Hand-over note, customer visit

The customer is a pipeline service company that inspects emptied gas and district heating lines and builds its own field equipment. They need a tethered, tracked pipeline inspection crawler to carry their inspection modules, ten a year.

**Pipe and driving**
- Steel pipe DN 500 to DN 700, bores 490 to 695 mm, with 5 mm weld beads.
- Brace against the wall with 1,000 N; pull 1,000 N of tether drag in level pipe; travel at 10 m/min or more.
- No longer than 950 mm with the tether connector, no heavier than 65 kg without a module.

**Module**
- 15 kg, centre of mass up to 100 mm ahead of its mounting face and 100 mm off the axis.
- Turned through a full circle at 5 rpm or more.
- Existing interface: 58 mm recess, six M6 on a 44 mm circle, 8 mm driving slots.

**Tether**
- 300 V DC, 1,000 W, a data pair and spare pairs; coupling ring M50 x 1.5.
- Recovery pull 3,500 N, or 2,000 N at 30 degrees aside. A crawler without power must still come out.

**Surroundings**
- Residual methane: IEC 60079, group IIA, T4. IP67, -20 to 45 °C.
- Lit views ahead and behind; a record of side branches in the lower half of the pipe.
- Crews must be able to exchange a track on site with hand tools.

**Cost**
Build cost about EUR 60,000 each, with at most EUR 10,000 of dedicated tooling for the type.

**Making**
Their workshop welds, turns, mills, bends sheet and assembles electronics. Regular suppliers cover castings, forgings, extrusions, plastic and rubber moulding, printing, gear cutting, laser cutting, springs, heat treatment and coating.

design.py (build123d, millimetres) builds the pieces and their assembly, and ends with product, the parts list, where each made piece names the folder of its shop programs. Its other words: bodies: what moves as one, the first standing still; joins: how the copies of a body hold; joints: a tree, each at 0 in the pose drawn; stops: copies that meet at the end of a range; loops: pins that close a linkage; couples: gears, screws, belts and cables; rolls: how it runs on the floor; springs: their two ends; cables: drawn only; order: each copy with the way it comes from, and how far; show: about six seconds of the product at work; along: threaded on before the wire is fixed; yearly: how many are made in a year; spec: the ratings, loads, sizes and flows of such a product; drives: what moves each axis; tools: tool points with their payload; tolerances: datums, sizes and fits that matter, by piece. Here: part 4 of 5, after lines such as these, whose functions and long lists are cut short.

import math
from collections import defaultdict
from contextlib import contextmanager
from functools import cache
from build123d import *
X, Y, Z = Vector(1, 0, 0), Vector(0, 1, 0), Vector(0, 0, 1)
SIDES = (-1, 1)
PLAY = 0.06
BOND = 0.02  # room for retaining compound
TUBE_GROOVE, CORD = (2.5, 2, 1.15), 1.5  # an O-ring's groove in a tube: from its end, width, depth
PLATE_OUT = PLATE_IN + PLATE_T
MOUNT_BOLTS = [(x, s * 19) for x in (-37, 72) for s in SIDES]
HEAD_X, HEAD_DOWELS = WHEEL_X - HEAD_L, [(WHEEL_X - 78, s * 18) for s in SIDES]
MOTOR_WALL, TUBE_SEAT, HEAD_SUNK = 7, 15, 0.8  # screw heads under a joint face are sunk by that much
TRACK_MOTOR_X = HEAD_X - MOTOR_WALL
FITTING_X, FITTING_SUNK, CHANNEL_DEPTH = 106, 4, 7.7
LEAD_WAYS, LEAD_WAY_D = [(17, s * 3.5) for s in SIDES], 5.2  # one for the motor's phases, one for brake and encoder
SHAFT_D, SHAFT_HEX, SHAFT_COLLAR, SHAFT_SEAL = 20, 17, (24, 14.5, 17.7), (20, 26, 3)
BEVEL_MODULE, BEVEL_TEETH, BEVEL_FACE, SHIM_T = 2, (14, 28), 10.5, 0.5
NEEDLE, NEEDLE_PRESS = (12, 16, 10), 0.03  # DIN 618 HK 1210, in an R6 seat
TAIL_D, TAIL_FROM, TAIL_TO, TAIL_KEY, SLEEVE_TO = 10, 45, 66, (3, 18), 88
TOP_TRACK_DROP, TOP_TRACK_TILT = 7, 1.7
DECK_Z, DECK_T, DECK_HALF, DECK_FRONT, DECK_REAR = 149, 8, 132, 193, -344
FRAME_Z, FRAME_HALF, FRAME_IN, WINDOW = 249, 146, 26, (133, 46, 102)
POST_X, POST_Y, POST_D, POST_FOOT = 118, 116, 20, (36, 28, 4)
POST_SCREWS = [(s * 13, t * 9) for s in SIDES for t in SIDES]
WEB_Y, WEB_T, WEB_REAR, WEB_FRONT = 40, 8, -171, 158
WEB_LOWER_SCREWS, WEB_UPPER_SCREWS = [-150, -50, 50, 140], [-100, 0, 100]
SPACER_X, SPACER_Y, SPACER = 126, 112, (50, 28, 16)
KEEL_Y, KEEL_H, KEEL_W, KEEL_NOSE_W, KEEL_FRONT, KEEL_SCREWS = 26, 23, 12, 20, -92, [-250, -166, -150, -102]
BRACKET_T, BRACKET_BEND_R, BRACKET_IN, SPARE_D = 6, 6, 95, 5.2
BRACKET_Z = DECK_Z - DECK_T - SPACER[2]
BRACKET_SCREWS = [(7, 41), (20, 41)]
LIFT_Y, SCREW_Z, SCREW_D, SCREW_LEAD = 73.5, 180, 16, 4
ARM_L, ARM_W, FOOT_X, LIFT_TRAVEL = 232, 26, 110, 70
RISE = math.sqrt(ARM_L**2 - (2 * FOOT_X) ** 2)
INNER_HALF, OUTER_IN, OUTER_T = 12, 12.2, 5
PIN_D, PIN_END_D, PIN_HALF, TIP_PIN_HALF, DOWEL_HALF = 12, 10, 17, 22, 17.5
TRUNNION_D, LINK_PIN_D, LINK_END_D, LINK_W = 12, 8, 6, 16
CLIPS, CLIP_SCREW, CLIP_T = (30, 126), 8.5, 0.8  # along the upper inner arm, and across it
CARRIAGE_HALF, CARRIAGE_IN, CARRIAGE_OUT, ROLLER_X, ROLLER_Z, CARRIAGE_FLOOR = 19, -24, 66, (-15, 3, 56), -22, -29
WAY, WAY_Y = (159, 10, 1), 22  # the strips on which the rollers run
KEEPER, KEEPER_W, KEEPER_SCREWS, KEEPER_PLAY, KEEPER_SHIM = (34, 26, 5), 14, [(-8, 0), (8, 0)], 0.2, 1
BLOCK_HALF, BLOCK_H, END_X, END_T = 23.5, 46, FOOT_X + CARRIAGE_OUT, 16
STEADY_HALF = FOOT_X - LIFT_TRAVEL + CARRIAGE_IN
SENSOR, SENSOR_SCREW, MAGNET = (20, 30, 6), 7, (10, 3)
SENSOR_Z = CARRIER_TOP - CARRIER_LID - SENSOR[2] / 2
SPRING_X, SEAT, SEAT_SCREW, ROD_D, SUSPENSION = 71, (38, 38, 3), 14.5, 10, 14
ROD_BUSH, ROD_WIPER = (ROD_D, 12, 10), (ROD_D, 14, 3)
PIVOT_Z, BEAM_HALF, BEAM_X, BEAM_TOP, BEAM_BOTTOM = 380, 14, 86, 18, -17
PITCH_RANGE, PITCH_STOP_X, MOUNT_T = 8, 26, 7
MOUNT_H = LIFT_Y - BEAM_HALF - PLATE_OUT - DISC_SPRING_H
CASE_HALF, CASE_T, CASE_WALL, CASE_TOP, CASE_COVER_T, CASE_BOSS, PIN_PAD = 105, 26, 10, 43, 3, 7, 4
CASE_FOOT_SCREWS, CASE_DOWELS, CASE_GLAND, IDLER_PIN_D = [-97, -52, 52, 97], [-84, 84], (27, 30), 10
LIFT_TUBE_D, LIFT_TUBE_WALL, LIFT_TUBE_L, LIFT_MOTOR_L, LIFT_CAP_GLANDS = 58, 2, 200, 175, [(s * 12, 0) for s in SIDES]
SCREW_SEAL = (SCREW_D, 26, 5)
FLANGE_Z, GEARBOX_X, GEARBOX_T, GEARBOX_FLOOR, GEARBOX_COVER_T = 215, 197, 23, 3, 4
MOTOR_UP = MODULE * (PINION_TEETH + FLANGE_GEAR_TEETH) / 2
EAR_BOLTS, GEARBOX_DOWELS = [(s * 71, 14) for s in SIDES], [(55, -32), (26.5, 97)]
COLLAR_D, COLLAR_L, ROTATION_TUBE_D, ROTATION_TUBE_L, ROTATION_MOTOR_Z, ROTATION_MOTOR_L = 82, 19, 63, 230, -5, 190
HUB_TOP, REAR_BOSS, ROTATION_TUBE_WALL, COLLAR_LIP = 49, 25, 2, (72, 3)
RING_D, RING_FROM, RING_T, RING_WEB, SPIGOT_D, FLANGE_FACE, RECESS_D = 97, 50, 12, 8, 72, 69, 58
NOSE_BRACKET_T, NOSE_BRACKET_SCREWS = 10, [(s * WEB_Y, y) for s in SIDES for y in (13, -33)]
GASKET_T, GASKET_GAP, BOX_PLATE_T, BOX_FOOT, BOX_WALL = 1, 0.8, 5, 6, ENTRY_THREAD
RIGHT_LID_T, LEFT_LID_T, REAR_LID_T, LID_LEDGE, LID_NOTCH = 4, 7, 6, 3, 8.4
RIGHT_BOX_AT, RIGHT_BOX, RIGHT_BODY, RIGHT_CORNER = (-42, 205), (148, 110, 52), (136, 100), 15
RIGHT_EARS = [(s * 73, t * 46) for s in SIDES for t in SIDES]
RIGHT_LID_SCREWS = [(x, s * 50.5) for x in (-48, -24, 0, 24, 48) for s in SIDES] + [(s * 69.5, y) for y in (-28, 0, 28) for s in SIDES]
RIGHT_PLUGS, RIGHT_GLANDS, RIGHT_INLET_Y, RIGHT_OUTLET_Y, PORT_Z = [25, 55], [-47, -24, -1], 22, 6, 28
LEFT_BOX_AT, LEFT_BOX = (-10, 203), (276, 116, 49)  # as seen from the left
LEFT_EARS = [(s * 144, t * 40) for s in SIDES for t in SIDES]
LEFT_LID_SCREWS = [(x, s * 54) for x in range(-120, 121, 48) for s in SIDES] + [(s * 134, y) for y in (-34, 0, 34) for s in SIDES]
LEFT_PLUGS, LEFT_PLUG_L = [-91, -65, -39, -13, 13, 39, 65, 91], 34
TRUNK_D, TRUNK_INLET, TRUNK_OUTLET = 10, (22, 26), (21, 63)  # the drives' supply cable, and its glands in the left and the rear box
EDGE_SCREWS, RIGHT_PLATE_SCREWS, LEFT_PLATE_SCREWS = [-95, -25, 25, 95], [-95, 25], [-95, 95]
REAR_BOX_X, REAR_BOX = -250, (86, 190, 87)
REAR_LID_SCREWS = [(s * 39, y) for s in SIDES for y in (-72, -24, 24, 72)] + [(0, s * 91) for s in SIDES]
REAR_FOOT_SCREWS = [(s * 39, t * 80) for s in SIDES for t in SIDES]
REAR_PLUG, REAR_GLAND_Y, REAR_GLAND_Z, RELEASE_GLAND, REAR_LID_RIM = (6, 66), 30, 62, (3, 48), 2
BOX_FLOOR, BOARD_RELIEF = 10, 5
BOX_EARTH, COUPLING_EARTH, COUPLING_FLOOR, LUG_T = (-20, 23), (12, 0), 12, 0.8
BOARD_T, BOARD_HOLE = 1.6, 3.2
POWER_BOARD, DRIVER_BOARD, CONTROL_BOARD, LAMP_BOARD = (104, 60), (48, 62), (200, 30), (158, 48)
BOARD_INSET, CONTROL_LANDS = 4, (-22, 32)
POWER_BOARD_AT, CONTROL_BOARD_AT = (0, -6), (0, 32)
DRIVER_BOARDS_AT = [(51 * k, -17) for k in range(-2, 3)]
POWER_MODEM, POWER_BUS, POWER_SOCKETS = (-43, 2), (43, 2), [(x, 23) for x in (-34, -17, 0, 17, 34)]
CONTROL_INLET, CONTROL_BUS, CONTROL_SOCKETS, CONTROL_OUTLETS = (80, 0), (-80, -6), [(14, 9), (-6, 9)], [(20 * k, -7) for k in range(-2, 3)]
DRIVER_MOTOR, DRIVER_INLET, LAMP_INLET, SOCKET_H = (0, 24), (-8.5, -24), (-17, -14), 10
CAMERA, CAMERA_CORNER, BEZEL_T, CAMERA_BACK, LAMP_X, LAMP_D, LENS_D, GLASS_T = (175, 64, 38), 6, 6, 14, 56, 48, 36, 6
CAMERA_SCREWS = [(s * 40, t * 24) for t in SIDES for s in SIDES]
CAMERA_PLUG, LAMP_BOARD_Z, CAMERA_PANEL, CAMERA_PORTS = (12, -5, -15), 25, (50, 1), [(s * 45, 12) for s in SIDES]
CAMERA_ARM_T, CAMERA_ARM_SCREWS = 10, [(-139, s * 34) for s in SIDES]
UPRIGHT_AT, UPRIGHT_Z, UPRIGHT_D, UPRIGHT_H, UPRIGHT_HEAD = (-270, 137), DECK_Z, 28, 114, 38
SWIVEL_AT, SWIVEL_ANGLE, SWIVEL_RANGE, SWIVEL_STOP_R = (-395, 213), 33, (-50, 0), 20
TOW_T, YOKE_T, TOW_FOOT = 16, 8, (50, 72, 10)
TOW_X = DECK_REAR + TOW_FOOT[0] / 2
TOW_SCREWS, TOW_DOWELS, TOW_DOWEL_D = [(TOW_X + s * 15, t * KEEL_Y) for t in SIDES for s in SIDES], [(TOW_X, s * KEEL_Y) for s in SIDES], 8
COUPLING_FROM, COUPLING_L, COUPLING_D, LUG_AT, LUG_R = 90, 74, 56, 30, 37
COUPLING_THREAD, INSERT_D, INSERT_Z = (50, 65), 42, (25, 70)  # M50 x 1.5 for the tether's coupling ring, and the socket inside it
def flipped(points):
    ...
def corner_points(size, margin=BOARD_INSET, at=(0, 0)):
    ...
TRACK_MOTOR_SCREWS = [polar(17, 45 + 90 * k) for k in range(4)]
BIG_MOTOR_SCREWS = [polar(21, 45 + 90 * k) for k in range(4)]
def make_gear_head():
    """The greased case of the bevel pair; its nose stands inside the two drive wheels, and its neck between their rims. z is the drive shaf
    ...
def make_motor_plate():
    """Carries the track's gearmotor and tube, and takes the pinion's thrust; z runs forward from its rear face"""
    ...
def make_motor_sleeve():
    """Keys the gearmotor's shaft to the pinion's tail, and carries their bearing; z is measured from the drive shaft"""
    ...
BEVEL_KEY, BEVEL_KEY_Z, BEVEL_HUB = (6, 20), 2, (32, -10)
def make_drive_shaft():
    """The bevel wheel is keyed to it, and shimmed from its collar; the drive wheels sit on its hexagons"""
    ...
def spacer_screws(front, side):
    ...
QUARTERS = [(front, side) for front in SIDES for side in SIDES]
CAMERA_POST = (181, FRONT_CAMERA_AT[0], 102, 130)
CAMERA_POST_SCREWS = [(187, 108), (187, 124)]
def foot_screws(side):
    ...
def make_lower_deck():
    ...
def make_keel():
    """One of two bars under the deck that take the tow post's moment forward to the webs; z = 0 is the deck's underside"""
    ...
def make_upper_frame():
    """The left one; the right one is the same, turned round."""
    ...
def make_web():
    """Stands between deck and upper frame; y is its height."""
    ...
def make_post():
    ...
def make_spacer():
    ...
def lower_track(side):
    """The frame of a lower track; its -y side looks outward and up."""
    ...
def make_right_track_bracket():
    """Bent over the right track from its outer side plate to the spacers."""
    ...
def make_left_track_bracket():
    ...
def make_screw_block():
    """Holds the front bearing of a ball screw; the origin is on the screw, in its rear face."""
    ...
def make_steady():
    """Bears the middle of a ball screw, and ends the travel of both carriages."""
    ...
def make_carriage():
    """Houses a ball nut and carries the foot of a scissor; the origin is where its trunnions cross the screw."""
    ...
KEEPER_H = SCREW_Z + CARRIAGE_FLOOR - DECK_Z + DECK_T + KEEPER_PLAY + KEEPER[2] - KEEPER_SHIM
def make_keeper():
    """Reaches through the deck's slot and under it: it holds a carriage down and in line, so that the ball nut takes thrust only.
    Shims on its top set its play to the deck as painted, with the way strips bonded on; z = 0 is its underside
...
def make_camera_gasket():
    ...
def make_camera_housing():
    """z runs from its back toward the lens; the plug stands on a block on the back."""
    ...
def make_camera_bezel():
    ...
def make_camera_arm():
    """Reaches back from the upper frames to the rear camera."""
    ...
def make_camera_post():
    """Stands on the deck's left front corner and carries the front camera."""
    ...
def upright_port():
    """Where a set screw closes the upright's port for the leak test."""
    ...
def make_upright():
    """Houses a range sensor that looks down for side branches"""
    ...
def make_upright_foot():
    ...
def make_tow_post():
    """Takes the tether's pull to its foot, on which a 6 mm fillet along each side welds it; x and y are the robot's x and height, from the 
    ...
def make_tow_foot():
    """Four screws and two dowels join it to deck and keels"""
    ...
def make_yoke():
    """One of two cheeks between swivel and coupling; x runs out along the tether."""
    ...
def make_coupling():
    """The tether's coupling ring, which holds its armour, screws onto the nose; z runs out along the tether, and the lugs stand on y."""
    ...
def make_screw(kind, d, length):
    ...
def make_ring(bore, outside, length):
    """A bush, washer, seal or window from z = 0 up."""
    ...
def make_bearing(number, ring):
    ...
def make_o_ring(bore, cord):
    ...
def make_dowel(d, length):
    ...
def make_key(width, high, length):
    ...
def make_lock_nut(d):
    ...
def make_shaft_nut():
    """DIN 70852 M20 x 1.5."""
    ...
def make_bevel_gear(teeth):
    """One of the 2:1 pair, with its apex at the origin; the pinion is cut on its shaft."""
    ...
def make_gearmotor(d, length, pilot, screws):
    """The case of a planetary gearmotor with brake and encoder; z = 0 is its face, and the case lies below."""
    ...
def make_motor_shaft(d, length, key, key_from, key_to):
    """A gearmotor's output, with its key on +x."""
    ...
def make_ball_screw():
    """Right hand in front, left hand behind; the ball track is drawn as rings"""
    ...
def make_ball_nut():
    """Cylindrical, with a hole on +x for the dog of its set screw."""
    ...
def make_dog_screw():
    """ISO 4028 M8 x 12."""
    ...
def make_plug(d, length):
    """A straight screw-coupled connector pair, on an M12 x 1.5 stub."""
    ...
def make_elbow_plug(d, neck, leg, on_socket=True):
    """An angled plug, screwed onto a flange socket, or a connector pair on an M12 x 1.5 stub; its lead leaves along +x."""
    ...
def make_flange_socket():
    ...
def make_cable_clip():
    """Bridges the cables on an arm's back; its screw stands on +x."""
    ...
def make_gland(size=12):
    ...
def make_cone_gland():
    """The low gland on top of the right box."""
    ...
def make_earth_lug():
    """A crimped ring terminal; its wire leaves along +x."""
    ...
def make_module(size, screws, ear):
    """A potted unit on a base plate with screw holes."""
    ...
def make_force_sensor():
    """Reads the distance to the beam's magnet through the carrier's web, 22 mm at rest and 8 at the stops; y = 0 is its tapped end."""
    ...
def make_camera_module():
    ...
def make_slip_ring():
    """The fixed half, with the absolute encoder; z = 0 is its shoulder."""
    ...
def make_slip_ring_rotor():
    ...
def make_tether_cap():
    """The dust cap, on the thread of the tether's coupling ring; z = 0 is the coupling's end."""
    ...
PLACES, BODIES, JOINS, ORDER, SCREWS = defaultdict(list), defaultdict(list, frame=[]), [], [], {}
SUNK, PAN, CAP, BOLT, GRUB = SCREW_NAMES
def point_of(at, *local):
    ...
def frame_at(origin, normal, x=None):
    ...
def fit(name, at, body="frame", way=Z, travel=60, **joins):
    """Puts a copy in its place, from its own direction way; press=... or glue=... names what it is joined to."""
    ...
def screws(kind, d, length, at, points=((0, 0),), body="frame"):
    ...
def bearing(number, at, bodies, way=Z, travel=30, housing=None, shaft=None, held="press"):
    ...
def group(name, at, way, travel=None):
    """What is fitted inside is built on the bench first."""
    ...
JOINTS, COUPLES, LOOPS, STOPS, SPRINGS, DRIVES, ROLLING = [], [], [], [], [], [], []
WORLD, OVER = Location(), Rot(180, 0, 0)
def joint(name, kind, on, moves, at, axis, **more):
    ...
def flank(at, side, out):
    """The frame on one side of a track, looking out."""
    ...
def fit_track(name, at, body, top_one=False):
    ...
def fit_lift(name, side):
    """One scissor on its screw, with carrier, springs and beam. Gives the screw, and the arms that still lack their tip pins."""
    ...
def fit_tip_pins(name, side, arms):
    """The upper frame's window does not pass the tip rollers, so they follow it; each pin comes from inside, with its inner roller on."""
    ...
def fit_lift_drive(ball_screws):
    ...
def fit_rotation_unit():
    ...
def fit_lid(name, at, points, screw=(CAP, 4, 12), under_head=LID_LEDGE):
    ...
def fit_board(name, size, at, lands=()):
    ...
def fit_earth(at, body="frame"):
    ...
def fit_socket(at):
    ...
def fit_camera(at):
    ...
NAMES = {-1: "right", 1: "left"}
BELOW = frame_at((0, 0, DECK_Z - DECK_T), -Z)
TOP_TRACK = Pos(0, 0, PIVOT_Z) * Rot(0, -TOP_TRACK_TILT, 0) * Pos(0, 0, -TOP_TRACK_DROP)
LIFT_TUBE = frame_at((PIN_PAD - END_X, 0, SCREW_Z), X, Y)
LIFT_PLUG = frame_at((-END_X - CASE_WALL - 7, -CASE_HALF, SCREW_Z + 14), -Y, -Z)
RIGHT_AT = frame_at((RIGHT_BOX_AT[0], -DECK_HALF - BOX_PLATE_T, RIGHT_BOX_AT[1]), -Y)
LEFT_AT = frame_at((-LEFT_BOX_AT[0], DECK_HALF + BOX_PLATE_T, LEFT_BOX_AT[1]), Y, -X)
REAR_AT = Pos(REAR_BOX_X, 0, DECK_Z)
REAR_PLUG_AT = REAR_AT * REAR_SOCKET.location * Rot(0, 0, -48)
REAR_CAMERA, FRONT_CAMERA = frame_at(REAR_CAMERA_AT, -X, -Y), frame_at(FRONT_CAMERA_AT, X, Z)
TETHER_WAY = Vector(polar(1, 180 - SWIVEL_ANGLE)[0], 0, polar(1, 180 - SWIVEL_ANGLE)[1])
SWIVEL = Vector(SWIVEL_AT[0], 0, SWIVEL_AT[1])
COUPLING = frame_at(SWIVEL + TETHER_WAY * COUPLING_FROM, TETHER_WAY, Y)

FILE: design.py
BOX_LUG, COUPLING_LUG = REAR_AT * Pos(*BOX_EARTH, REAR_FLOOR), COUPLING * Pos(*COUPLING_EARTH, COUPLING_FLOOR) * Rot(0, 0, 180)


def fit_robot():
    deck = fit("Lower deck", Pos(0, 0, DECK_Z))
    for side in SIDES:
        fit("Keel", Pos(0, side * KEEL_Y, DECK_Z - DECK_T), way=-Z)
        screws(SUNK, 6, 16, Pos(0, side * KEEL_Y, DECK_Z - HEAD_SUNK), [(x, 0) for x in KEEL_SCREWS])
    ball_screws, tips = {}, {}
    for side, name in NAMES.items():
        for front, s in QUARTERS:
            fit("Way strip", Pos(front * (STEADY_HALF + END_X) / 2, side * LIFT_Y + s * WAY_Y, DECK_Z), travel=10, glue=deck)
        with group(f"{name} lift", WORLD, Z, 60):
            ball_screws[side], tips[side] = fit_lift(name, side)
        for front, end in ((1, "front"), (-1, "rear")):
            at = Pos(front * FOOT_X, side * LIFT_Y, SCREW_Z + CARRIAGE_FLOOR - KEEPER_SHIM - KEEPER_H)
            with group(f"{name} {end} keeper", WORLD, -Z, 30):
                fit("Keeper", at, f"{name} {end} carriage")
                for p in KEEPER_SCREWS:
                    fit("Keeper shim", at * Pos(*p, KEEPER_H), f"{name} {end} carriage", travel=10)
            screws(SUNK, 6, 25, at * OVER, KEEPER_SCREWS, f"{name} {end} carriage")
        with group(f"{name} screw block", WORLD, X, 40):
            at = Pos(END_X, side * LIFT_Y, SCREW_Z)
            bearing(6800, at * frame_at((9, 0, 0), X), ("frame", f"{name} screw"), -Z, housing=fit("Screw block", at), shaft=ball_screws[side], held="glue")
    fit_lift_drive(ball_screws)
    for side in SIDES:
        fit("Web", frame_at((0, side * WEB_Y, DECK_Z), -Y), way=Y, travel=300)
        screws(SUNK, 5, 16, BELOW, [(x, -side * WEB_Y) for x in WEB_LOWER_SCREWS])
        for front in SIDES:
            at = Pos(front * POST_X, side * POST_Y, DECK_Z)
            fit("Post", at)
            screws(PAN, 4, 10, at * Pos(0, 0, POST_FOOT[2]), POST_SCREWS)
        at = Rot(0, 0, 90 - 90 * side) * Pos(0, 0, FRAME_Z)
        fit("Upper frame", at, travel=180)
        screws(SUNK, 8, 20, at * Pos(0, 0, DECK_T - 2.5), [(s * POST_X, POST_Y) for s in SIDES])
        screws(SUNK, 4, 16, at * Pos(0, 0, DECK_T), [(x, WEB_Y) for x in WEB_UPPER_SCREWS])
    for side, name in NAMES.items():
        fit_tip_pins(name, side, tips[side])
    at = frame_at((WEB_FRONT, 0, FLANGE_Z), X, Y)
    fit("Nose bracket", at)
    screws(CAP, 5, 20, at * Pos(0, 0, NOSE_BRACKET_T), NOSE_BRACKET_SCREWS)
    with group("rotation unit", WORLD, X, 300):
        fit_rotation_unit()
    screws(CAP, 6, 40, frame_at((GEARBOX_X + GEARBOX_T + GEARBOX_COVER_T, 0, FLANGE_Z), X, Y), EAR_BOLTS)

    with group("front camera", WORLD, Z, 60):
        fit_camera(FRONT_CAMERA)
        fit("Camera post", Pos(0, 0, DECK_Z), way=-X)
        screws(PAN, 5, 25, FRONT_CAMERA * Pos(0, 0, CAMERA_POST[0] - CAMERA_POST[1]) * OVER, CAMERA_SCREWS[:2])
        fit("Camera plug", FRONT_CAMERA * frame_at(CAMERA_PLUG, X))
    screws(SUNK, 5, 16, BELOW, flipped(CAMERA_POST_SCREWS))
    with group("rear box", WORLD, Z, 100):
        fit("Rear box", REAR_AT)
        fit_earth(BOX_LUG)
        for name, size, y in (("Converter", CONVERTER, CONVERTER_Y), ("Modem", MODEM, MODEM_Y)):
            fit(name, REAR_AT * Pos(0, y, REAR_FLOOR), travel=90)
            screws(PAN, 3, 10, REAR_AT * Pos(0, y, REAR_FLOOR + 4), corner_points(size, 6))
        fit_socket(REAR_AT * REAR_SOCKET.location)
        fit("Rear box plug", REAR_PLUG_AT)
        for s in SIDES:
            fit("Gland", REAR_AT * frame_at((-REAR_BOX[0] / 2, s * REAR_GLAND_Y, REAR_GLAND_Z), -X))
        fit("Trunk gland", REAR_AT * REAR_TRUNK_PORT.location)
        fit("Gland", REAR_AT * RELEASE_PORT.location)
        fit_lid("Rear", REAR_AT * Pos(0, 0, REAR_BOX[2]), REAR_LID_SCREWS)
    screws(SUNK, 4, 16, BELOW, [(REAR_BOX_X + x, y) for x, y in REAR_FOOT_SCREWS])
    with group("rear camera", WORLD, Z, 60):
        fit_camera(REAR_CAMERA)
        fit("Camera arm", Pos(0, 0, FRAME_Z + DECK_T), way=X)
        screws(PAN, 5, 16, REAR_CAMERA * Pos(0, 0, -8) * OVER, CAMERA_SCREWS[2:])
        fit("Camera plug", REAR_CAMERA * frame_at(CAMERA_PLUG, X))
    screws(CAP, 6, 16, Pos(0, 0, FRAME_Z + DECK_T + CAMERA_ARM_T), CAMERA_ARM_SCREWS)
    for side, name in NAMES.items():
        at = Pos(UPRIGHT_AT[0], side * UPRIGHT_AT[1], UPRIGHT_Z)
        with group(f"{name} upright", WORLD, Y * side, 80):
            outward = at * Rot(0, 0, 90 + 90 * side)
            foot = fit("Upright foot", outward)
            tube = fit("Upright", outward * Pos(0, 0, 3), glue=foot)
            screws(GRUB, 4, 8, outward * Pos(0, 0, 3) * upright_port().location)
            fit("Range sensor", at * Pos(0, 0, 3), way=-Z, travel=80, glue=tube)
            fit_socket(at * Pos(0, 0, 3 + UPRIGHT_H))
            fit("Upright plug", at * Pos(0, 0, 3 + UPRIGHT_H))
        screws(CAP, 4, 12, Pos(0, 0, DECK_Z + 5), foot_screws(side))

    with group("tether coupling", WORLD, -X, 60):
        base = fit("Tow foot", Pos(TOW_X, 0, DECK_Z))
        post = fit("Tow post", frame_at(SWIVEL, -Y), way=Y, weld=base)
        with group("coupling and yoke", WORLD, -Y, 60):
            fit("Coupling", COUPLING, "coupling")
            fit_earth(COUPLING_LUG, "coupling")
            fit("Tether socket", COUPLING * Pos(0, 0, INSERT_Z[0]), "coupling")
            screws(GRUB, 5, 8, COUPLING * frame_at((-INSERT_D / 2 - 8, 0, LUG_AT), -X), body="coupling")
            fit("Tether cap", COUPLING * Pos(0, 0, COUPLING_L), "coupling")
            for s in SIDES:
                fit("Gland", COUPLING * Pos(0, s * 13) * OVER * Rot(0, 0, 90), "coupling", travel=20)
        cheek = lambda s, out: frame_at(SWIVEL + Y * s * out, Y * s, TETHER_WAY)
        yokes = [fit("Yoke", cheek(s, TOW_T / 2), "coupling") for s in SIDES]
        lugs = [(COUPLING_FROM + LUG_AT, s * LUG_R) for s in SIDES]
        stop = fit("Dowel 6x32", cheek(-1, -TOW_T / 2 - YOKE_T) * Pos(SWIVEL_STOP_R, 0), "coupling", press=yokes)
        screws(BOLT, 6, 40, cheek(1, TOW_T / 2 + YOKE_T), lugs, "coupling")
        screws(BOLT, 8, 45, cheek(1, TOW_T / 2 + YOKE_T), body="coupling")
        for name, p in (("Lock nut M6", lugs[0]), ("Lock nut M6", lugs[1]), ("Lock nut M8", (0, 0))):
            fit(name, cheek(-1, TOW_T / 2 + YOKE_T) * Pos(*p), "coupling", travel=20)
    screws(CAP, 8, 40, BELOW * Pos(0, 0, KEEL_H), TOW_SCREWS)
    for p in TOW_DOWELS:
        fit("Dowel 8x35", BELOW * Pos(*p, -DECK_T - TOW_FOOT[2]), press=base)
    joint("swivel", "hinge", "frame", "coupling", SWIVEL, Y, range=list(SWIVEL_RANGE), holds_by=[yokes[0], post])
    STOPS.extend({"joint": "swivel", "at": end, "between": [stop, post]} for end in SWIVEL_RANGE)

    for side, name in NAMES.items():
        for front in SIDES:
            fit("Spacer", Pos(front * SPACER_X, side * SPACER_Y, BRACKET_Z) * Rot(0, 0, 90 - 90 * front), way=-Z)
        fit(f"{name.title()} track bracket", WORLD, way=-Z)
        screws(SUNK, 5, 30, frame_at((0, 0, BRACKET_Z - BRACKET_T), -Z), flipped(spacer_screws(-1, side) + spacer_screws(1, side)))
    for side, name in NAMES.items():
        with group(f"{name} track", WORLD, -Z, 160):
            fit_track(f"{name} track", lower_track(side), "frame")
        outside = flank(lower_track(side), -1, PLATE_OUT + BRACKET_T)
        for p in MOUNT_BOLTS:
            fit("Washer M6", outside * Pos(*p), travel=10)
        screws(BOLT, 6, 16, outside * Pos(0, 0, 1.6), MOUNT_BOLTS)
        screws(PAN, 3, 6, outside, BRACKET_SCREWS if side < 0 else flipped(BRACKET_SCREWS))
    with group("top track", WORLD, Z, 140):
        fit_track("top track", TOP_TRACK, "top track", top_one=True)
        for side in SIDES:
            fit("Track mount", TOP_TRACK * frame_at((0, side * PLATE_OUT, 0), Y * side, X * -side), "top track")
            screws(CAP, 6, 14, flank(TOP_TRACK, side, PLATE_OUT + MOUNT_T), MOUNT_BOLTS, "top track")
    stop_pins = []
    for side, name in NAMES.items():
        out = lambda y: frame_at((0, side * y, PIVOT_Z), Y * side, X * -side)
        fit("Friction washer", out(PLATE_OUT + MOUNT_H), f"{name} beam", Y, 40)
        fit("Pivot pin", out(PLATE_OUT + MOUNT_H) * Rot(0, 0, 30), "top track")
        stop_pins.append(fit("Stop pin", out(LIFT_Y + BEAM_HALF) * Pos(-PITCH_STOP_X, 0), f"{name} beam", travel=45))
    ends = [TOP_TRACK_TILT + s * PITCH_RANGE for s in SIDES]
    joint("pitch", "hinge", "right beam", "top track", (0, -LIFT_Y, PIVOT_Z), Y, range=ends, after={"lift": 20}, holds_by=["Friction washer-1", "Track mount-1"])
    STOPS.extend({"joint": "pitch", "at": end, "between": [stop_pins[0], "Track mount-1"]} for end in ends)
    LOOPS.append({"between": ["left beam", "top track"], "at": [0, LIFT_Y, PIVOT_Z], "axis": list(Y)})

    for name, at, middle, ears, along in (("Right", RIGHT_AT, RIGHT_BOX_AT, RIGHT_EARS, RIGHT_PLATE_SCREWS), ("Left", LEFT_AT, LEFT_BOX_AT, LEFT_EARS, LEFT_PLATE_SCREWS)):
        fit(f"{name} box plate", at * Pos(0, 0, -BOX_PLATE_T))
        screws(SUNK, 4, 12, at, plate_screws(middle, along))
        with group(f"{name.lower()} box", at, Z, 60):
            fit(f"{name} box", at)
            if name == "Right":
                a, b = RIGHT_BODY[0] / 2, RIGHT_BODY[1] / 2
                fit_board("Power board", POWER_BOARD, at * Pos(*POWER_BOARD_AT, BOX_FLOOR))
                for port in [frame_at((x, b, PORT_Z), Y) for x in RIGHT_PLUGS] + [frame_at((a, RIGHT_OUTLET_Y, PORT_Z), X)]:
                    fit("Plug", at * port)
                for x in RIGHT_GLANDS:
                    fit("Cone gland", at * frame_at((x, b, PORT_Z), Y))
                fit("Gland", at * frame_at((-a, RIGHT_INLET_Y, PORT_Z), -X))
                fit_lid(name, at * Pos(0, 0, RIGHT_BOX[2]), RIGHT_LID_SCREWS, (SUNK, 3, 10), RIGHT_LID_T)
            else:
                fit_board("Control board", CONTROL_BOARD, at * Pos(*CONTROL_BOARD_AT, BOX_FLOOR), CONTROL_LANDS)
                for p in DRIVER_BOARDS_AT:
                    fit_board("Driver board", DRIVER_BOARD, at * Pos(*p, BOX_FLOOR))
                for x in LEFT_PLUGS:
                    fit("Left plug", at * frame_at((x, LEFT_BOX[1] / 2, PORT_Z), Y))
                fit("Trunk gland", at * LEFT_TRUNK_PORT.location)
                fit_lid(name, at * Pos(0, 0, LEFT_BOX[2]), LEFT_LID_SCREWS)
        screws(CAP, 4, 10, at * Pos(0, 0, BOX_FOOT), ears)


fit_robot()


# ---------------------------------------------------------------- cables

CABLES = []
BLACK, WHITE, GREEN, GREY, BLUE_GREY, BROWN = "black rubber", "#d9d6c8 rubber", "#6f9a2c rubber", "#a3a08e rubber", "#8d99a3 rubber", "#8a7a5c rubber"
EARTH = "#9ab52c rubber"
SERVICE_LOOP = [(-178, -51, 393), (-173, -62, 372), (-146, -76, 364), (-112, -89, 371), (-84, -94, 374), (-58, -91, 368), (-44, -80, 351), (-34, -74, 328)]


def cable(d, finish, *way):
    """A cable through points; a body's name holds for the points after it."""
    body, points = "frame", []
    for item in way:
        if isinstance(item, str):
            body = item
        else:
            points.append((body, Vector(*item)))
    legs = [(b - a).normalized() for (_, a), (_, b) in zip(points, points[1:])]
    ways = [(a + b).normalized() for a, b in zip(legs[:1] + legs, legs + legs[-1:])]
    CABLES.append({"d": d, "finish": finish, "through": [[on, [round(v, 2) for v in p], [round(v, 3) for v in w]] for (on, p), w in zip(points, ways)]})


def through(at, *points):
    return [point_of(at, *p) for p in points]


def socket(board_at, p):
    return (board_at[0] + p[0], board_at[1] + p[1], BOX_FLOOR + BOARD_T + SOCKET_H)


def into_left_box(gland, end):
    x, wall = LEFT_PLUGS[gland], LEFT_BOX[1] / 2
    return through(LEFT_AT, *[(x, wall + k, PORT_Z) for k in (LEFT_PLUG_L + 4, LEFT_PLUG_L - 2, 0, -10)], ((x + end[0]) / 2, (wall - 10 + end[1]) / 2, PORT_Z + (8 if end[1] < 10 else -2)), end)


def out_of_right_box(k):
    x, wall, end = RIGHT_GLANDS[k], RIGHT_BODY[1] / 2, socket(POWER_BOARD_AT, POWER_SOCKETS[k])
    return through(RIGHT_AT, end, *[(x, wall + h, PORT_Z) for h in (-10, 0, 20)])


def out_of_track(at):
    """From the fitting, straight along the channel of the side plate, under bracket or mount."""
    return through(flank(at, -1, PLATE_OUT), *[(x, 0, -FITTING_SUNK) for x in (FITTING_X - 15, FITTING_X - 26, 0, -72, -81)])


def on_arm(side, upper, along, back, off):
    """A point by the upper inner arm, measured from its knee, or by the lower outer arm, from its foot; off is toward the robot's middle."""
    way = Vector(-2 * FOOT_X if upper else 2 * FOOT_X, 0, RISE) / ARM_L
    start = Vector(FOOT_X, 0, SCREW_Z + RISE) if upper else Vector(-FOOT_X, 0, SCREW_Z)
    return start + way * along + way.cross(Y) * (-back if upper else back) + Y * side * (LIFT_Y - off)


def down_scissor(name, side, off, out):
    """Clipped along the back of the upper inner arm, round the knee, and tied down the side of the lower outer arm.

    From there it hangs free to the upper frame, which is as far away with the lift raised as folded.
    """
    knee, lying = on_arm(side, True, 0, 0, off), ARM_W / 2 + (2 if off else -0.3)
    return [*[on_arm(side, True, s, lying, off) for s in (CLIPS[1] + 5, CLIPS[1] - 4, 100, CLIPS[0], 0)], knee + Vector(17, 0, 6), knee + Vector(19, 0, -10),
            f"{name} lower outer arm", on_arm(side, False, ARM_L - 6, -24, (off + out) / 2), on_arm(side, False, ARM_L - 32, -19, out),
            *[on_arm(side, False, s, back, out) for s, back in ((170, -15), (ARM_L / 2, -15), (88, -13), (64, 0))], "frame"]

def fit_cables():
    driver = lambda k: socket(DRIVER_BOARDS_AT[k], DRIVER_MOTOR)
    control = lambda p: socket(CONTROL_BOARD_AT, p)
    power = lambda p: socket(POWER_BOARD_AT, p)
    a, b = RIGHT_BODY[0] / 2, RIGHT_BODY[1] / 2

    # Tether to converter and modem, and the modem to the right box
    for s, unit_y in zip(SIDES, (CONVERTER_Y, MODEM_Y)):
        y, back = s * REAR_GLAND_Y, REAR_BOX_X - REAR_BOX[0] / 2
        cable(5, BLACK, "coupling", *through(COUPLING, (0, s * 13, INSERT_Z[0]), (0, s * 13, 10), (0, s * 13, -22), (s * 7, s * 9, -36), (s * 22, s * 6, -46), (s * 36, 0, -70)),
              "frame", (SWIVEL_AT[0] + 10, s * 38, SWIVEL_AT[1] - 12), (back - 50, y + s * 3, 205), *[(back + k, y, DECK_Z + REAR_GLAND_Z) for k in (-26, -20, 0, 10)],
              (REAR_BOX_X - 12, (y + unit_y) / 2, 205), (REAR_BOX_X, unit_y, DECK_Z + REAR_FLOOR + (CONVERTER, MODEM)[s > 0][2]))
    cable(2.5, EARTH, "coupling", *through(COUPLING_LUG, (12, 0, 2), (17, 0, 3), (21, 0, 7), (21, 0, INSERT_Z[0] - COUPLING_FLOOR)))
    cable(2.5, EARTH, *through(BOX_LUG, (12, 0, 2), (20, 0, 4), (26, 0, 18), (22, 0, 36), (8, -24, 44)), (back + 16, -REAR_GLAND_Y + 4, DECK_Z + REAR_GLAND_Z - 1), (back + 9, -REAR_GLAND_Y, DECK_Z + REAR_GLAND_Z))
    plug = (REAR_BOX_X + REAR_PLUG[0], BOX_WALL - REAR_BOX[1] / 2, DECK_Z + REAR_PLUG[1])
    cable(5, GREY, (REAR_BOX_X + 14, 44, DECK_Z + REAR_FLOOR + MODEM[2]), (plug[0] + 8, 25, 212), (plug[0] + 3, -60, plug[2] + 3), plug)
    cable(7, BLACK, *through(REAR_PLUG_AT, (33, 0, 20), (41, 0, 20)), (-205, -117, 171), (-182, -124, 166), (-163, -142, 180), (-158, -160, 207),
          *through(RIGHT_AT, *[(k - a, RIGHT_INLET_Y, PORT_Z) for k in (-28, -20, 0, 10)]), *through(RIGHT_AT, power(POWER_MODEM)))

    # Cameras and range sensors
    cable(6, WHITE, *out_of_right_box(0), (-104, -152, 290), (-144, -122, 290), (-197, -118, 288), (-228, -122, 292), (-244, -108, 294), *through(REAR_CAMERA * frame_at(CAMERA_PLUG, X), (0, 0, 74), (0, 0, 60)))
    cable(6, WHITE, *out_of_right_box(1), (-76, -156, 293), (-106, -142, 283), (-140, -138, 287), (-176, -UPRIGHT_AT[1], 288), (-187, -UPRIGHT_AT[1], 288))
    cable(6.5, WHITE, *out_of_right_box(2), (-32, -153, 294), (6, -144, 295), (52, -143, 280), (81, -143, 264), (117, -143, 252), (143, -139, 251), (152, -118, 250), (152, -83, 249),
          (151, -WEB_Y, 253), (151, 0, 249), (151, WEB_Y, 253), (152, 83, 258), (152, 112, 282), (156, 126, 308), (171, 135, 320), *through(FRONT_CAMERA * frame_at(CAMERA_PLUG, X), (0, 0, 74), (0, 0, 60)))
    for at in (REAR_CAMERA, FRONT_CAMERA):
        for end in ((-4, -6, CAMERA_BACK + 6), (*LAMP_INLET, LAMP_BOARD_Z)):
            cable(1.5, BLACK, *through(at, (CAMERA_PLUG[0] - 5, *CAMERA_PLUG[1:]), (0, -7, -14), (-4, -9, -6), (-4, -9, CAMERA_BACK), end))
    for s in SIDES:
        cable(4, BLACK, *[(UPRIGHT_AT[0], s * UPRIGHT_AT[1], UPRIGHT_Z + z) for z in (UPRIGHT_H + 3 - BOX_WALL, 63)])
    plug_way = lambda k: through(RIGHT_AT, power(POWER_SOCKETS[3 + k]), *[(RIGHT_PLUGS[k], b + h, PORT_Z) for h in (-10, 10, 42)])
    cable(4, BROWN, *plug_way(1), (6, -167, 310), (-8, -178, 304), (-20, -184, 282), (-40, -184, 266), (-86, -182, 264), (-130, -170, 254), (-165, -140, 232), (-190, -104, 228),
          (-199, -60, 227), (-199, 60, 227), (-192, 100, 229), (-160, 126, 258), (-160, UPRIGHT_AT[1], 282), (-176, UPRIGHT_AT[1], 288), (-187, UPRIGHT_AT[1], 288))

    # Force sensors. A lead hangs free from its sensor to the tip of the upper inner arm, which is as far away raised as folded, and turns there.
    def sensor(name, side):
        turn = [on_arm(side, True, s, ARM_W / 2 + 2, off) for s, off in ((218, 9), (227, 0), (218, -9), (180, -8))]
        return [f"{name} carrier", (-SENSOR[0] / 2, side * LIFT_Y, SENSOR_Z), (-18, side * (LIFT_Y - 2), SENSOR_Z), f"{name} upper inner arm", *turn, *down_scissor(name, side, -8, -21)]

    cable(3, BROWN, *sensor("right", -1), (-72, -100, 244), (-96, -104, 245), (-128, -100, 236), (-146, -112, 234), (-143, -134, 242), (-126, -144, 264),
          (-90, -146, 299), (-50, -152, 306), (-26, -161, 312), *plug_way(0)[::-1])
    cable(3, BROWN, *sensor("left", 1), (-74, 100, 250), (-76, 102, 263), (-66, 110, 277), (-42, 128, 304), (-10, 148, 320), (-3, 162, 314), *into_left_box(4, control(CONTROL_SOCKETS[0])))

    # The drives' supply, 2 x 4 mm2, from the converter straight to the control board
    cable(TRUNK_D, BLACK, (REAR_BOX_X + 8, -6, DECK_Z + REAR_FLOOR + CONVERTER[2]), (REAR_BOX_X + 20, 14, 201), (REAR_BOX_X + 24, 48, 211),
          *through(REAR_AT * REAR_TRUNK_PORT.location, *[(0, 0, h) for h in (-12, 0, 28)]), (-219, 149, 215), (-192, 162, 222),
          *through(LEFT_AT * LEFT_TRUNK_PORT.location, *[(0, 0, h) for h in (30, 0, -14)]), *through(LEFT_AT, (104, 26, 31), Vector(control(CONTROL_INLET)) + Z * 8))

    # Bus and fused supply between the left box and the right one, and from the control board to each driver
    cable(6, BLUE_GREY, *through(RIGHT_AT, power(POWER_BUS), *[(a + k, RIGHT_OUTLET_Y, PORT_Z) for k in (-10, 10, 42)]), (85, -164, 219), (91, -162, 238), (86, -160, 259), (73, -158, 279),
          (49, -151, 295), (16, -136, 303), (-20, -132, 298), (-61, -126, 283), (-100, -116, 268), (-134, -104, 266), (-144, -70, 274), (-142, -30, 284), (-142, 60, 284), (-134, 104, 280),
          (-100, 116, 272), (20, 118, 298), (84, 128, 318), (99, 152, 320), *into_left_box(0, control(CONTROL_BUS)))
    for k, at in enumerate(DRIVER_BOARDS_AT):
        start, end = control(CONTROL_OUTLETS[k]), socket(at, DRIVER_INLET)
        cable(3, BLACK, *through(LEFT_AT, start, ((start[0] + end[0]) / 2 + 8, 0, 38), (end[0] + 4, end[1] + 14, 34), end))

    # Motors
    cable(7, GREEN, *out_of_track(lower_track(-1)), *through(flank(lower_track(-1), -1, PLATE_OUT), (-95, 0, -FITTING_SUNK), (-116, 0, 3.8), (-136, 5, 6), (-156, 20, 6), (-166, 48, 8)),
          (-166, -143, 160), (-146, -142, 205), (-152, -133, 248), (-155, -112, 272), (-176, -106, 276), (-200, -114, 265), (-233, -116, 257), (-260, -108, 254), (-274, -80, 250),
          (-274, 70, 250), (-252, 104, 254), (-190, 110, 270), (-110, 112, 290), (0, 128, 316), (58, 138, 328), (72, 156, 320), *into_left_box(1, driver(0)))
    cable(7, GREEN, *out_of_track(lower_track(1)), *through(flank(lower_track(1), -1, PLATE_OUT), (-95, 0, -FITTING_SUNK), (-116, 0, 3.8), (-136, -5, 6), (-156, -20, 6), (-166, -48, 8)),
          (-166, 146, 160), (-158, 147, 236), (-146, 164, 298), (-124, 166, 324), (-94, 165, 322), *into_left_box(7, driver(4)))
    # The top track's cable is fast to the track and to the upper inner arm, but not to the carrier. Its loop is the slack: as the lift rises,
    # the arm draws 125 of its 170 spare mm down through the carrier's bevelled window, so the loop's points go with the arm.
    cable(7, GREY, "top track", *out_of_track(TOP_TRACK), (-97, -39, 372), (-108, -42, 381), "right upper inner arm", *SERVICE_LOOP, *down_scissor("right", -1, 0, 22.5),
          (-78, -50.5, 254), (-88, -42, 266), (-99, -22, 265), (-112, -8, 247), (-134, 4, 233), (-166, 14, 229), (-186, 44, 229), (-182, 92, 236), (-160, 120, 250), (-148, 130, 284),
          (-118, 138, 310), (-80, 146, 326), (-59, 158, 320), *into_left_box(6, driver(3)))
    cable(7, BLACK, *through(LIFT_PLUG, (38, 0, 48), (46, 0, 48)), (-195, -146, 132), (-200, -120, 126), (-204, -70, 117), (-204, -KEEL_Y, 113), (-204, KEEL_Y, 113), (-204, 70, 117), (-198, 124, 130), (-184, 154, 162),
          (-172, 178, 222), (-156, 179, 308), (-110, 180, 338), (-46, 174, 328), *into_left_box(5, driver(2)))
    cable(7, GREEN, *[(GEARBOX_X + ROTATION_MOTOR_Z - k, y, FLANGE_Z + MOTOR_UP) for k, y in ((ROTATION_MOTOR_L, 15), (ROTATION_MOTOR_L + 6, 14), (ROTATION_TUBE_L - 12, 1), (ROTATION_TUBE_L - 6, 0), (ROTATION_TUBE_L + 28, 0))], (-100, 8, 288), (-132, 30, 294), (-146, 66, 296), (-132, 104, 300),
          (-80, 122, 310), (8, 140, 334), (42, 156, 324), *into_left_box(2, driver(1)))
    cable(6, GREY, (GEARBOX_X - REAR_BOSS - 22, 0, FLANGE_Z), (110, 0, FLANGE_Z + 2), (0, 18, 232), (-110, 22, 236), (-166, 25, 238), (-182, 50, 238), (-172, 92, 248), (-150, 114, 268), (-110, 128, 280),
          (-60, 138, 290), (-10, 140, 304), (16, 150, 321), *into_left_box(3, control(CONTROL_SOCKETS[1])))
    cable(4, BLACK, "flange", *[(GEARBOX_X + z, 0, FLANGE_Z) for z in (20 - REAR_BOSS, FLANGE_FACE - 21)])

    # Inside the lift drive and the tracks
    y, z, cap = -CASE_GLAND[0], SCREW_Z + CASE_GLAND[1], LIFT_TUBE_L + PIN_PAD - END_X
    out_of_tube = lambda k: through(LIFT_TUBE, *[(*LIFT_CAP_GLANDS[k], h) for h in (LIFT_MOTOR_L - PIN_PAD, LIFT_TUBE_L, LIFT_TUBE_L + 30)])
    cable(7, BLACK, *out_of_tube(0), (cap + 52, -10, 178), (cap + 68, -14, 190), (cap + 64, -22, 211), (cap + 40, y, z + 4), *[(x, y, z) for x in (cap, 30 - END_X, -END_X)])
    cable(5, BLACK, *[(x, y, z) for x in (-END_X, -END_X - 7)], *[(-END_X - 9, k, z + 1) for k in (y - 8, y - 16, -74)], (-188, -84, z - 1), (-191, -92, 202), point_of(LIFT_PLUG, 0, 0, -5))
    for at, body in ((lower_track(-1), "frame"), (lower_track(1), "frame"), (TOP_TRACK, "top track")):
        for out, up in LEAD_WAYS:  # three phases of 0.75 mm2 in one, and nine screened cores of 0.14 mm2 for brake, Hall sensors and encoder in the other
            cable(3.4, BLACK, body, *through(at, (FITTING_X, -18, up / 2), (FITTING_X - 2, -15.5, up * 0.8), *[(x, -out, up) for x in (FITTING_X - 7, HEAD_X + 4, HEAD_X - 2)],
                                            *[(x, -21.45, up) for x in (TRACK_MOTOR_X + 1, TRACK_MOTOR_X - 4, 0, -52, -58)], (-62.5, -19.8, up), (-65.5, -16.7, up)))

    # The brake's release coil has a pair of the tether to itself, past converter and boards
    gland = REAR_AT * RELEASE_PORT.location
    cable(4, BLACK, *out_of_tube(1), (cap + 48, 14, 184), (cap + 52, 20, 200), (cap + 34, -y, z), (-100, -y, z + 2), (-126, 29, 218), (-136, WEB_Y, 220), (-148, 60, 219), (-160, 96, 214),
          (-184, 122, 205), (-216, 136, 198), (-238, 135, 197), *through(gland, *[(0, 0, h) for h in (27, 20, 0, -10)]), (REAR_BOX_X - 8, 66, 208), (back + 18, REAR_GLAND_Y + 6, 214), (back + 9, REAR_GLAND_Y, DECK_Z + REAR_GLAND_Z))


fit_cables()


if __name__ == "__main__":
    assembly = Compound(children=[
        *[at * make_lower_deck() for at in PLACES["Lower deck"]],  # Lower deck
        *[at * make_keel() for at in PLACES["Keel"]],  # Keel
        *[at * make_way_strip() for at in PLACES["Way strip"]],  # Way strip
        *[at * make_ball_screw() for at in PLACES["Ball screw"]],  # Ball screw
        *[at * make_steady() for at in PLACES["Steady"]],  # Steady
        *[at * make_ring(SCREW_D + 0.3, 22, 2 * STEADY_HALF) for at in PLACES["Steady bush"]],  # Steady bush
        *[at * make_carriage() for at in PLACES["Carriage"]],  # Carriage
        *[at * make_ball_nut() for at in PLACES["Ball nut"]],  # Ball nut
        *[at * make_dog_screw() for at in PLACES["Dog screw"]],  # Dog screw
        *[at * make_keeper() for at in PLACES["Keeper"]],  # Keeper
        *[at * make_ring(6.1, 12, KEEPER_SHIM) for at in PLACES["Keeper shim"]],  # Keeper shim
        *[at * make_screw(SUNK, 6, 25) for at in PLACES["Countersunk screw M6x25"]],  # Countersunk screw M6x25
        *[at * make_roller() for at in PLACES["Roller"]],  # Roller
        *[at * make_roller_sleeve() for at in PLACES["Roller sleeve"]],  # Roller sleeve
        *[at * make_screw(PAN, 5, 12) for at in PLACES["Pan screw M5x12"]],  # Pan screw M5x12
        *[at * make_lower_inner_arm() for at in PLACES["Lower inner arm"]],  # Lower inner arm
        *[at * make_ring(PIN_D, PIN_D + 2, 2 * INNER_HALF) for at in PLACES["Arm bush"]],  # Arm bush
        *[at * make_arm_cheek() for at in PLACES["Arm cheek"]],  # Arm cheek
        *[at * make_ring(TRUNNION_D + PLAY, TRUNNION_D + 2, OUTER_T) for at in PLACES["Trunnion bush"]],  # Trunnion bush
        *[at * make_dowel(8, 35) for at in PLACES["Dowel 8x35"]],  # Dowel 8x35
        *[at * make_lower_outer_arm() for at in PLACES["Lower outer arm"]],  # Lower outer arm
        *[at * make_tip_pin() for at in PLACES["Tip pin"]],  # Tip pin
        *[at * make_link_pin() for at in PLACES["Link pin"]],  # Link pin
        *[at * make_upper_inner_arm() for at in PLACES["Upper inner arm"]],  # Upper inner arm
        *[at * make_scissor_pin() for at in PLACES["Scissor pin"]],  # Scissor pin
        *[at * make_upper_outer_arm() for at in PLACES["Upper outer arm"]],  # Upper outer arm
        *[at * make_knee_cap() for at in PLACES["Knee cap"]],  # Knee cap
        *[at * make_screw(PAN, 5, 10) for at in PLACES["Pan screw M5x10"]],  # Pan screw M5x10
        *[at * make_inner_link() for at in PLACES["Inner link"]],  # Inner link
        *[at * make_outer_link() for at in PLACES["Outer link"]],  # Outer link
        *[at * make_arm_hub() for at in PLACES["Arm hub"]],  # Arm hub
        *[at * make_carrier() for at in PLACES["Carrier"]],  # Carrier
        *[at * make_rating_plate() for at in PLACES["Rating plate"]],  # Rating plate
        *[at * make_screw(PAN, 3, 6) for at in PLACES["Pan screw M3x6"]],  # Pan screw M3x6
        *[at * make_force_sensor() for at in PLACES["Force sensor"]],  # Force sensor
        *[at * make_spring_seat() for at in PLACES["Spring seat"]],  # Spring seat
        *[at * make_ring(*ROD_BUSH) for at in PLACES["Rod bush"]],  # Rod bush
        *[at * make_ring(ROD_D - PLAY, *ROD_WIPER[1:]) for at in PLACES["Rod wiper"]],  # Rod wiper
        *[at * make_guide_rod() for at in PLACES["Guide rod"]],  # Guide rod
        *[at * make_screw(PAN, 3, 8) for at in PLACES["Pan screw M3x8"]],  # Pan screw M3x8
        *[at * make_screw(PAN, 3, 10) for at in PLACES["Pan screw M3x10"]],  # Pan screw M3x10
        *[at * make_spring() for at in PLACES["Spring"]],  # Spring
        *[at * make_beam() for at in PLACES["Beam"]],  # Beam
        *[at * make_ring(14, 16, 24) for at in PLACES["Pivot bush"]],  # Pivot bush
        *[at * make_ring(0, *MAGNET) for at in PLACES["Sensor magnet"]],  # Sensor magnet
        *[at * make_screw(SUNK, 6, 16) for at in PLACES["Countersunk screw M6x16"]],  # Countersunk screw M6x16
        *[at * make_slide_block() for at in PLACES["Slide block"]],  # Slide block
        *[at * make_guide_pin() for at in PLACES["Guide pin"]],  # Guide pin
        *[at * make_slot_rail() for at in PLACES["Slot rail"]],  # Slot rail
        *[at * make_screw_block() for at in PLACES["Screw block"]],  # Screw block
        *[at * make_bearing(6800, "outer") for at in PLACES["Bearing 6800 outer ring"]],  # Bearing 6800 outer ring
        *[at * make_bearing(6800, "inner") for at in PLACES["Bearing 6800 inner ring"]],  # Bearing 6800 inner ring
        *[at * make_screw(SUNK, 5, 16) for at in PLACES["Countersunk screw M5x16"]],  # Countersunk screw M5x16
        *[at * make_lift_gear_case() for at in PLACES["Lift gear case"]],  # Lift gear case
        *[at * make_gland() for at in PLACES["Gland"]],  # Gland
        *[at * make_gland(16) for at in PLACES["Trunk gland"]],  # Trunk gland
        *[at * make_cone_gland() for at in PLACES["Cone gland"]],  # Cone gland
        *[at * make_gearmotor(52, LIFT_MOTOR_L, 32, tuple(BIG_MOTOR_SCREWS)) for at in PLACES["Lift gearmotor"]],  # Lift gearmotor
        *[at * make_motor_shaft(12, 24, 4, 13, 23) for at in PLACES["Lift gearmotor shaft"]],  # Lift gearmotor shaft
        *[at * make_screw(SUNK, 4, 16) for at in PLACES["Countersunk screw M4x16"]],  # Countersunk screw M4x16
        *[at * make_bearing(6000, "outer") for at in PLACES["Bearing 6000 outer ring"]],  # Bearing 6000 outer ring
        *[at * make_bearing(6000, "inner") for at in PLACES["Bearing 6000 inner ring"]],  # Bearing 6000 inner ring
        *[at * make_lift_tube() for at in PLACES["Lift tube"]],  # Lift tube
        *[at * make_o_ring(LIFT_TUBE_D - 2 * CORD, CORD) for at in PLACES["Lift tube O-ring"]],  # Lift tube O-ring
        *[at * make_lift_tube_cap() for at in PLACES["Lift tube cap"]],  # Lift tube cap
        *[at * make_ring(SCREW_SEAL[0], SCREW_SEAL[1] + BOND, SCREW_SEAL[2]) for at in PLACES["Screw seal"]],  # Screw seal
        *[at * make_dowel(10, 26) for at in PLACES["Dowel 10x26"]],  # Dowel 10x26
        *[at * make_pinion() for at in PLACES["Pinion"]],  # Pinion
        *[at * make_idler_gear() for at in PLACES["Idler gear"]],  # Idler gear
        *[at * make_ring(IDLER_PIN_D + PLAY, IDLER_PIN_D + 2, 15.5) for at in PLACES["Gear bush"]],  # Gear bush
        *[at * make_key(3, 3, 10) for at in PLACES["Key 3x3"]],  # Key 3x3
        *[at * make_screw_gear() for at in PLACES["Screw gear"]],  # Screw gear
        *[at * make_lift_gear_cover() for at in PLACES["Lift gear cover"]],  # Lift gear cover
        *[at * make_screw(SUNK, 3, 8) for at in PLACES["Countersunk screw M3x8"]],  # Countersunk screw M3x8
        *[at * make_elbow_plug(26, 48, 45, on_socket=False) for at in PLACES["Lift plug"]],  # Lift plug
        *[at * make_web() for at in PLACES["Web"]],  # Web
        *[at * make_post() for at in PLACES["Post"]],  # Post
        *[at * make_screw(PAN, 4, 10) for at in PLACES["Pan screw M4x10"]],  # Pan screw M4x10
        *[at * make_upper_frame() for at in PLACES["Upper frame"]],  # Upper frame
        *[at * make_screw(SUNK, 8, 20) for at in PLACES["Countersunk screw M8x20"]],  # Countersunk screw M8x20
        *[at * make_nose_bracket() for at in PLACES["Nose bracket"]],  # Nose bracket
        *[at * make_screw(CAP, 5, 20) for at in PLACES["Cap screw M5x20"]],  # Cap screw M5x20
        *[at * make_gearbox_case() for at in PLACES["Gearbox case"]],  # Gearbox case
        *[at * make_gearmotor(52, ROTATION_MOTOR_L, 32, tuple(BIG_MOTOR_SCREWS)) for at in PLACES["Rotation gearmotor"]],  # Rotation gearmotor
        *[at * make_motor_shaft(12, 24, 4, 11, 21) for at in PLACES["Rotation gearmotor shaft"]],  # Rotation gearmotor shaft
        *[at * make_bearing(6805, "outer") for at in PLACES["Bearing 6805 outer ring"]],  # Bearing 6805 outer ring
        *[at * make_bearing(6805, "inner") for at in PLACES["Bearing 6805 inner ring"]],  # Bearing 6805 inner ring
        *[at * make_gearbox_cover() for at in PLACES["Gearbox cover"]],  # Gearbox cover
        *[at * make_bearing(6005, "outer") for at in PLACES["Bearing 6005 outer ring"]],  # Bearing 6005 outer ring
        *[at * make_bearing(6005, "inner") for at in PLACES["Bearing 6005 inner ring"]],  # Bearing 6005 inner ring
        *[at * make_ring(30, 40, 5) for at in PLACES["Shaft seal 30"]],  # Shaft seal 30
        *[at * make_flange_shaft() for at in PLACES["Flange shaft"]],  # Flange shaft
        *[at * make_key(8, 7, FLANGE_KEY_L) for at in PLACES["Key 8x7"]],  # Key 8x7
        *[at * make_flange_gear() for at in PLACES["Flange gear"]],  # Flange gear
        *[at * make_short_sleeve() for at in PLACES["Short sleeve"]],  # Short sleeve
        *[at * make_flange_ring() for at in PLACES["Flange ring"]],  # Flange ring
        *[at * make_screw(GRUB, 4, 12) for at in PLACES["Set screw M4x12"]],  # Set screw M4x12
        *[at * make_ring(9, 14 - 2 * BOND, 15) for at in PLACES["Module socket"]],  # Module socket
        *[at * make_screw(PAN, 4, 12) for at in PLACES["Pan screw M4x12"]],  # Pan screw M4x12
        *[at * make_shaft_nut() for at in PLACES["Shaft nut"]],  # Shaft nut
        *[at * make_slip_ring() for at in PLACES["Slip ring"]],  # Slip ring
        *[at * make_slip_ring_rotor() for at in PLACES["Slip ring rotor"]],  # Slip ring rotor
        *[at * make_rotation_tube() for at in PLACES["Rotation tube"]],  # Rotation tube
        *[at * make_o_ring(ROTATION_TUBE_D - 2 * CORD, CORD) for at in PLACES["Collar O-ring"]],  # Collar O-ring
        *[at * make_tube_cap() for at in PLACES["Tube cap"]],  # Tube cap
        *[at * make_screw(GRUB, 5, 8) for at in PLACES["Set screw M5x8"]],  # Set screw M5x8
        *[at * make_screw(CAP, 6, 40) for at in PLACES["Cap screw M6x40"]],  # Cap screw M6x40
        *[at * make_camera_housing() for at in PLACES["Camera housing"]],  # Camera housing
        *[at * make_camera_module() for at in PLACES["Camera module"]],  # Camera module
        *[at * make_lamp_board() for at in PLACES["Lamp board"]],  # Lamp board
        *[at * make_camera_gasket() for at in PLACES["Camera gasket"]],  # Camera gasket
        *[at * make_camera_bezel() for at in PLACES["Camera bezel"]],  # Camera bezel
        *[at * make_ring(0, glass_size(LAMP_D), GLASS_T) for at in PLACES["Lamp window"]],  # Lamp window
        *[at * make_ring(0, glass_size(LENS_D), GLASS_T) for at in PLACES["Lens window"]],  # Lens window
        *[at * make_screw(SUNK, 3, 12) for at in PLACES["Countersunk screw M3x12"]],  # Countersunk screw M3x12
        *[at * make_camera_post() for at in PLACES["Camera post"]],  # Camera post
        *[at * make_screw(PAN, 5, 25) for at in PLACES["Pan screw M5x25"]],  # Pan screw M5x25
        *[at * make_plug(26, 68) for at in PLACES["Camera plug"]],  # Camera plug
        *[at * make_rear_box() for at in PLACES["Rear box"]],  # Rear box
        *[at * make_earth_lug() for at in PLACES["Earth lug"]],  # Earth lug
        *[at * make_screw(PAN, 4, 8) for at in PLACES["Pan screw M4x8"]],  # Pan screw M4x8
        *[at * make_module(CONVERTER, tuple(corner_points(CONVERTER, 6)), 4) for at in PLACES["Converter"]],  # Converter
        *[at * make_module(MODEM, tuple(corner_points(MODEM, 6)), 4) for at in PLACES["Modem"]],  # Modem
        *[at * make_flange_socket() for at in PLACES["Flange socket"]],  # Flange socket
        *[at * make_elbow_plug(24, 20, 40) for at in PLACES["Rear box plug"]],  # Rear box plug
        *[at * make_rear_gasket() for at in PLACES["Rear gasket"]],  # Rear gasket
        *[at * make_rear_lid() for at in PLACES["Rear lid"]],  # Rear lid
        *[at * make_screw(SUNK, 3, 10) for at in PLACES["Countersunk screw M3x10"]],  # Countersunk screw M3x10
        *[at * make_camera_arm() for at in PLACES["Camera arm"]],  # Camera arm
        *[at * make_screw(PAN, 5, 16) for at in PLACES["Pan screw M5x16"]],  # Pan screw M5x16
        *[at * make_screw(CAP, 6, 16) for at in PLACES["Cap screw M6x16"]],  # Cap screw M6x16
        *[at * make_screw(CAP, 6, 14) for at in PLACES["Cap screw M6x14"]],  # Cap screw M6x14
        *[at * make_upright_foot() for at in PLACES["Upright foot"]],  # Upright foot
        *[at * make_upright() for at in PLACES["Upright"]],  # Upright
        *[at * make_ring(0, 18 - PLAY, 60) for at in PLACES["Range sensor"]],  # Range sensor
        *[at * make_elbow_plug(24, 22, 90) for at in PLACES["Upright plug"]],  # Upright plug
        *[at * make_screw(GRUB, 4, 8) for at in PLACES["Set screw M4x8"]],  # Set screw M4x8
        *[at * make_cable_clip() for at in PLACES["Cable clip"]],  # Cable clip
        *[at * make_screw(CAP, 4, 12) for at in PLACES["Cap screw M4x12"]],  # Cap screw M4x12
        *[at * make_tow_post() for at in PLACES["Tow post"]],  # Tow post
        *[at * make_tow_foot() for at in PLACES["Tow foot"]],  # Tow foot
        *[at * make_coupling() for at in PLACES["Coupling"]],  # Coupling
        *[at * make_ring(0, INSERT_D - PLAY, INSERT_Z[1] - INSERT_Z[0]) for at in PLACES["Tether socket"]],  # Tether socket
        *[at * make_tether_cap() for at in PLACES["Tether cap"]],  # Tether cap
        *[at * make_yoke() for at in PLACES["Yoke"]],  # Yoke
        *[at * make_dowel(6, 32) for at in PLACES["Dowel 6x32"]],  # Dowel 6x32
        *[at * make_screw(BOLT, 6, 40) for at in PLACES["Bolt M6x40"]],  # Bolt M6x40
        *[at * make_screw(BOLT, 8, 45) for at in PLACES["Bolt M8x45"]],  # Bolt M8x45
        *[at * make_lock_nut(6) for at in PLACES["Lock nut M6"]],  # Lock nut M6
        *[at * make_lock_nut(8) for at in PLACES["Lock nut M8"]],  # Lock nut M8
        *[at * make_screw(CAP, 8, 40) for at in PLACES["Cap screw M8x40"]],  # Cap screw M8x40
        *[at * make_spacer() for at in PLACES["Spacer"]],  # Spacer
        *[at * make_right_track_bracket() for at in PLACES["Right track bracket"]],  # Right track bracket
        *[at * make_screw(SUNK, 5, 30) for at in PLACES["Countersunk screw M5x30"]],  # Countersunk screw M5x30
        *[at * make_left_track_bracket() for at in PLACES["Left track bracket"]],  # Left track bracket
        *[at * make_gear_head() for at in PLACES["Gear head"]],  # Gear head
        *[at * make_ring(*SHAFT_SEAL) for at in PLACES["Shaft seal 20"]],  # Shaft seal 20
        *[at * make_ring(NEEDLE[0] + BOND, *NEEDLE[1:]) for at in PLACES["Needle bearing"]],  # Needle bearing
        *[at * make_key(TAIL_KEY[0], *TAIL_KEY) for at in PLACES["Key 3x3x18"]],  # Key 3x3x18
        *[at * make_motor_sleeve() for at in PLACES["Motor sleeve"]],  # Motor sleeve
        *[at * make_ring(21, 25.9, SHIM_T) for at in PLACES["Pinion shim"]],  # Pinion shim
        *[at * make_motor_plate() for at in PLACES["Motor plate"]],  # Motor plate

        *[at * make_gearmotor(40, 164, 26, tuple(TRACK_MOTOR_SCREWS)) for at in PLACES["Track gearmotor"]],  # Track gearmotor
        *[at * make_motor_shaft(TAIL_D, 25, TAIL_KEY[0], 5, 5 + TAIL_KEY[1]) for at in PLACES["Track gearmotor shaft"]],  # Track gearmotor shaft
        *[at * make_screw(CAP, 5, 30) for at in PLACES["Cap screw M5x30"]],  # Cap screw M5x30
        *[at * make_bevel_gear(BEVEL_TEETH[0]) for at in PLACES["Bevel pinion"]],  # Bevel pinion
        *[at * make_bearing(6803, "outer") for at in PLACES["Bearing 6803 outer ring"]],  # Bearing 6803 outer ring
        *[at * make_bearing(6803, "inner") for at in PLACES["Bearing 6803 inner ring"]],  # Bearing 6803 inner ring
        *[at * make_drive_shaft() for at in PLACES["Drive shaft"]],  # Drive shaft
        *[at * make_ring(SHAFT_D + 0.1, 28, SHIM_T) for at in PLACES["Wheel shim"]],  # Wheel shim
        *[at * make_key(BEVEL_KEY[0], *BEVEL_KEY) for at in PLACES["Key 6x6"]],  # Key 6x6
        *[at * make_bevel_gear(BEVEL_TEETH[1]) for at in PLACES["Bevel wheel"]],  # Bevel wheel
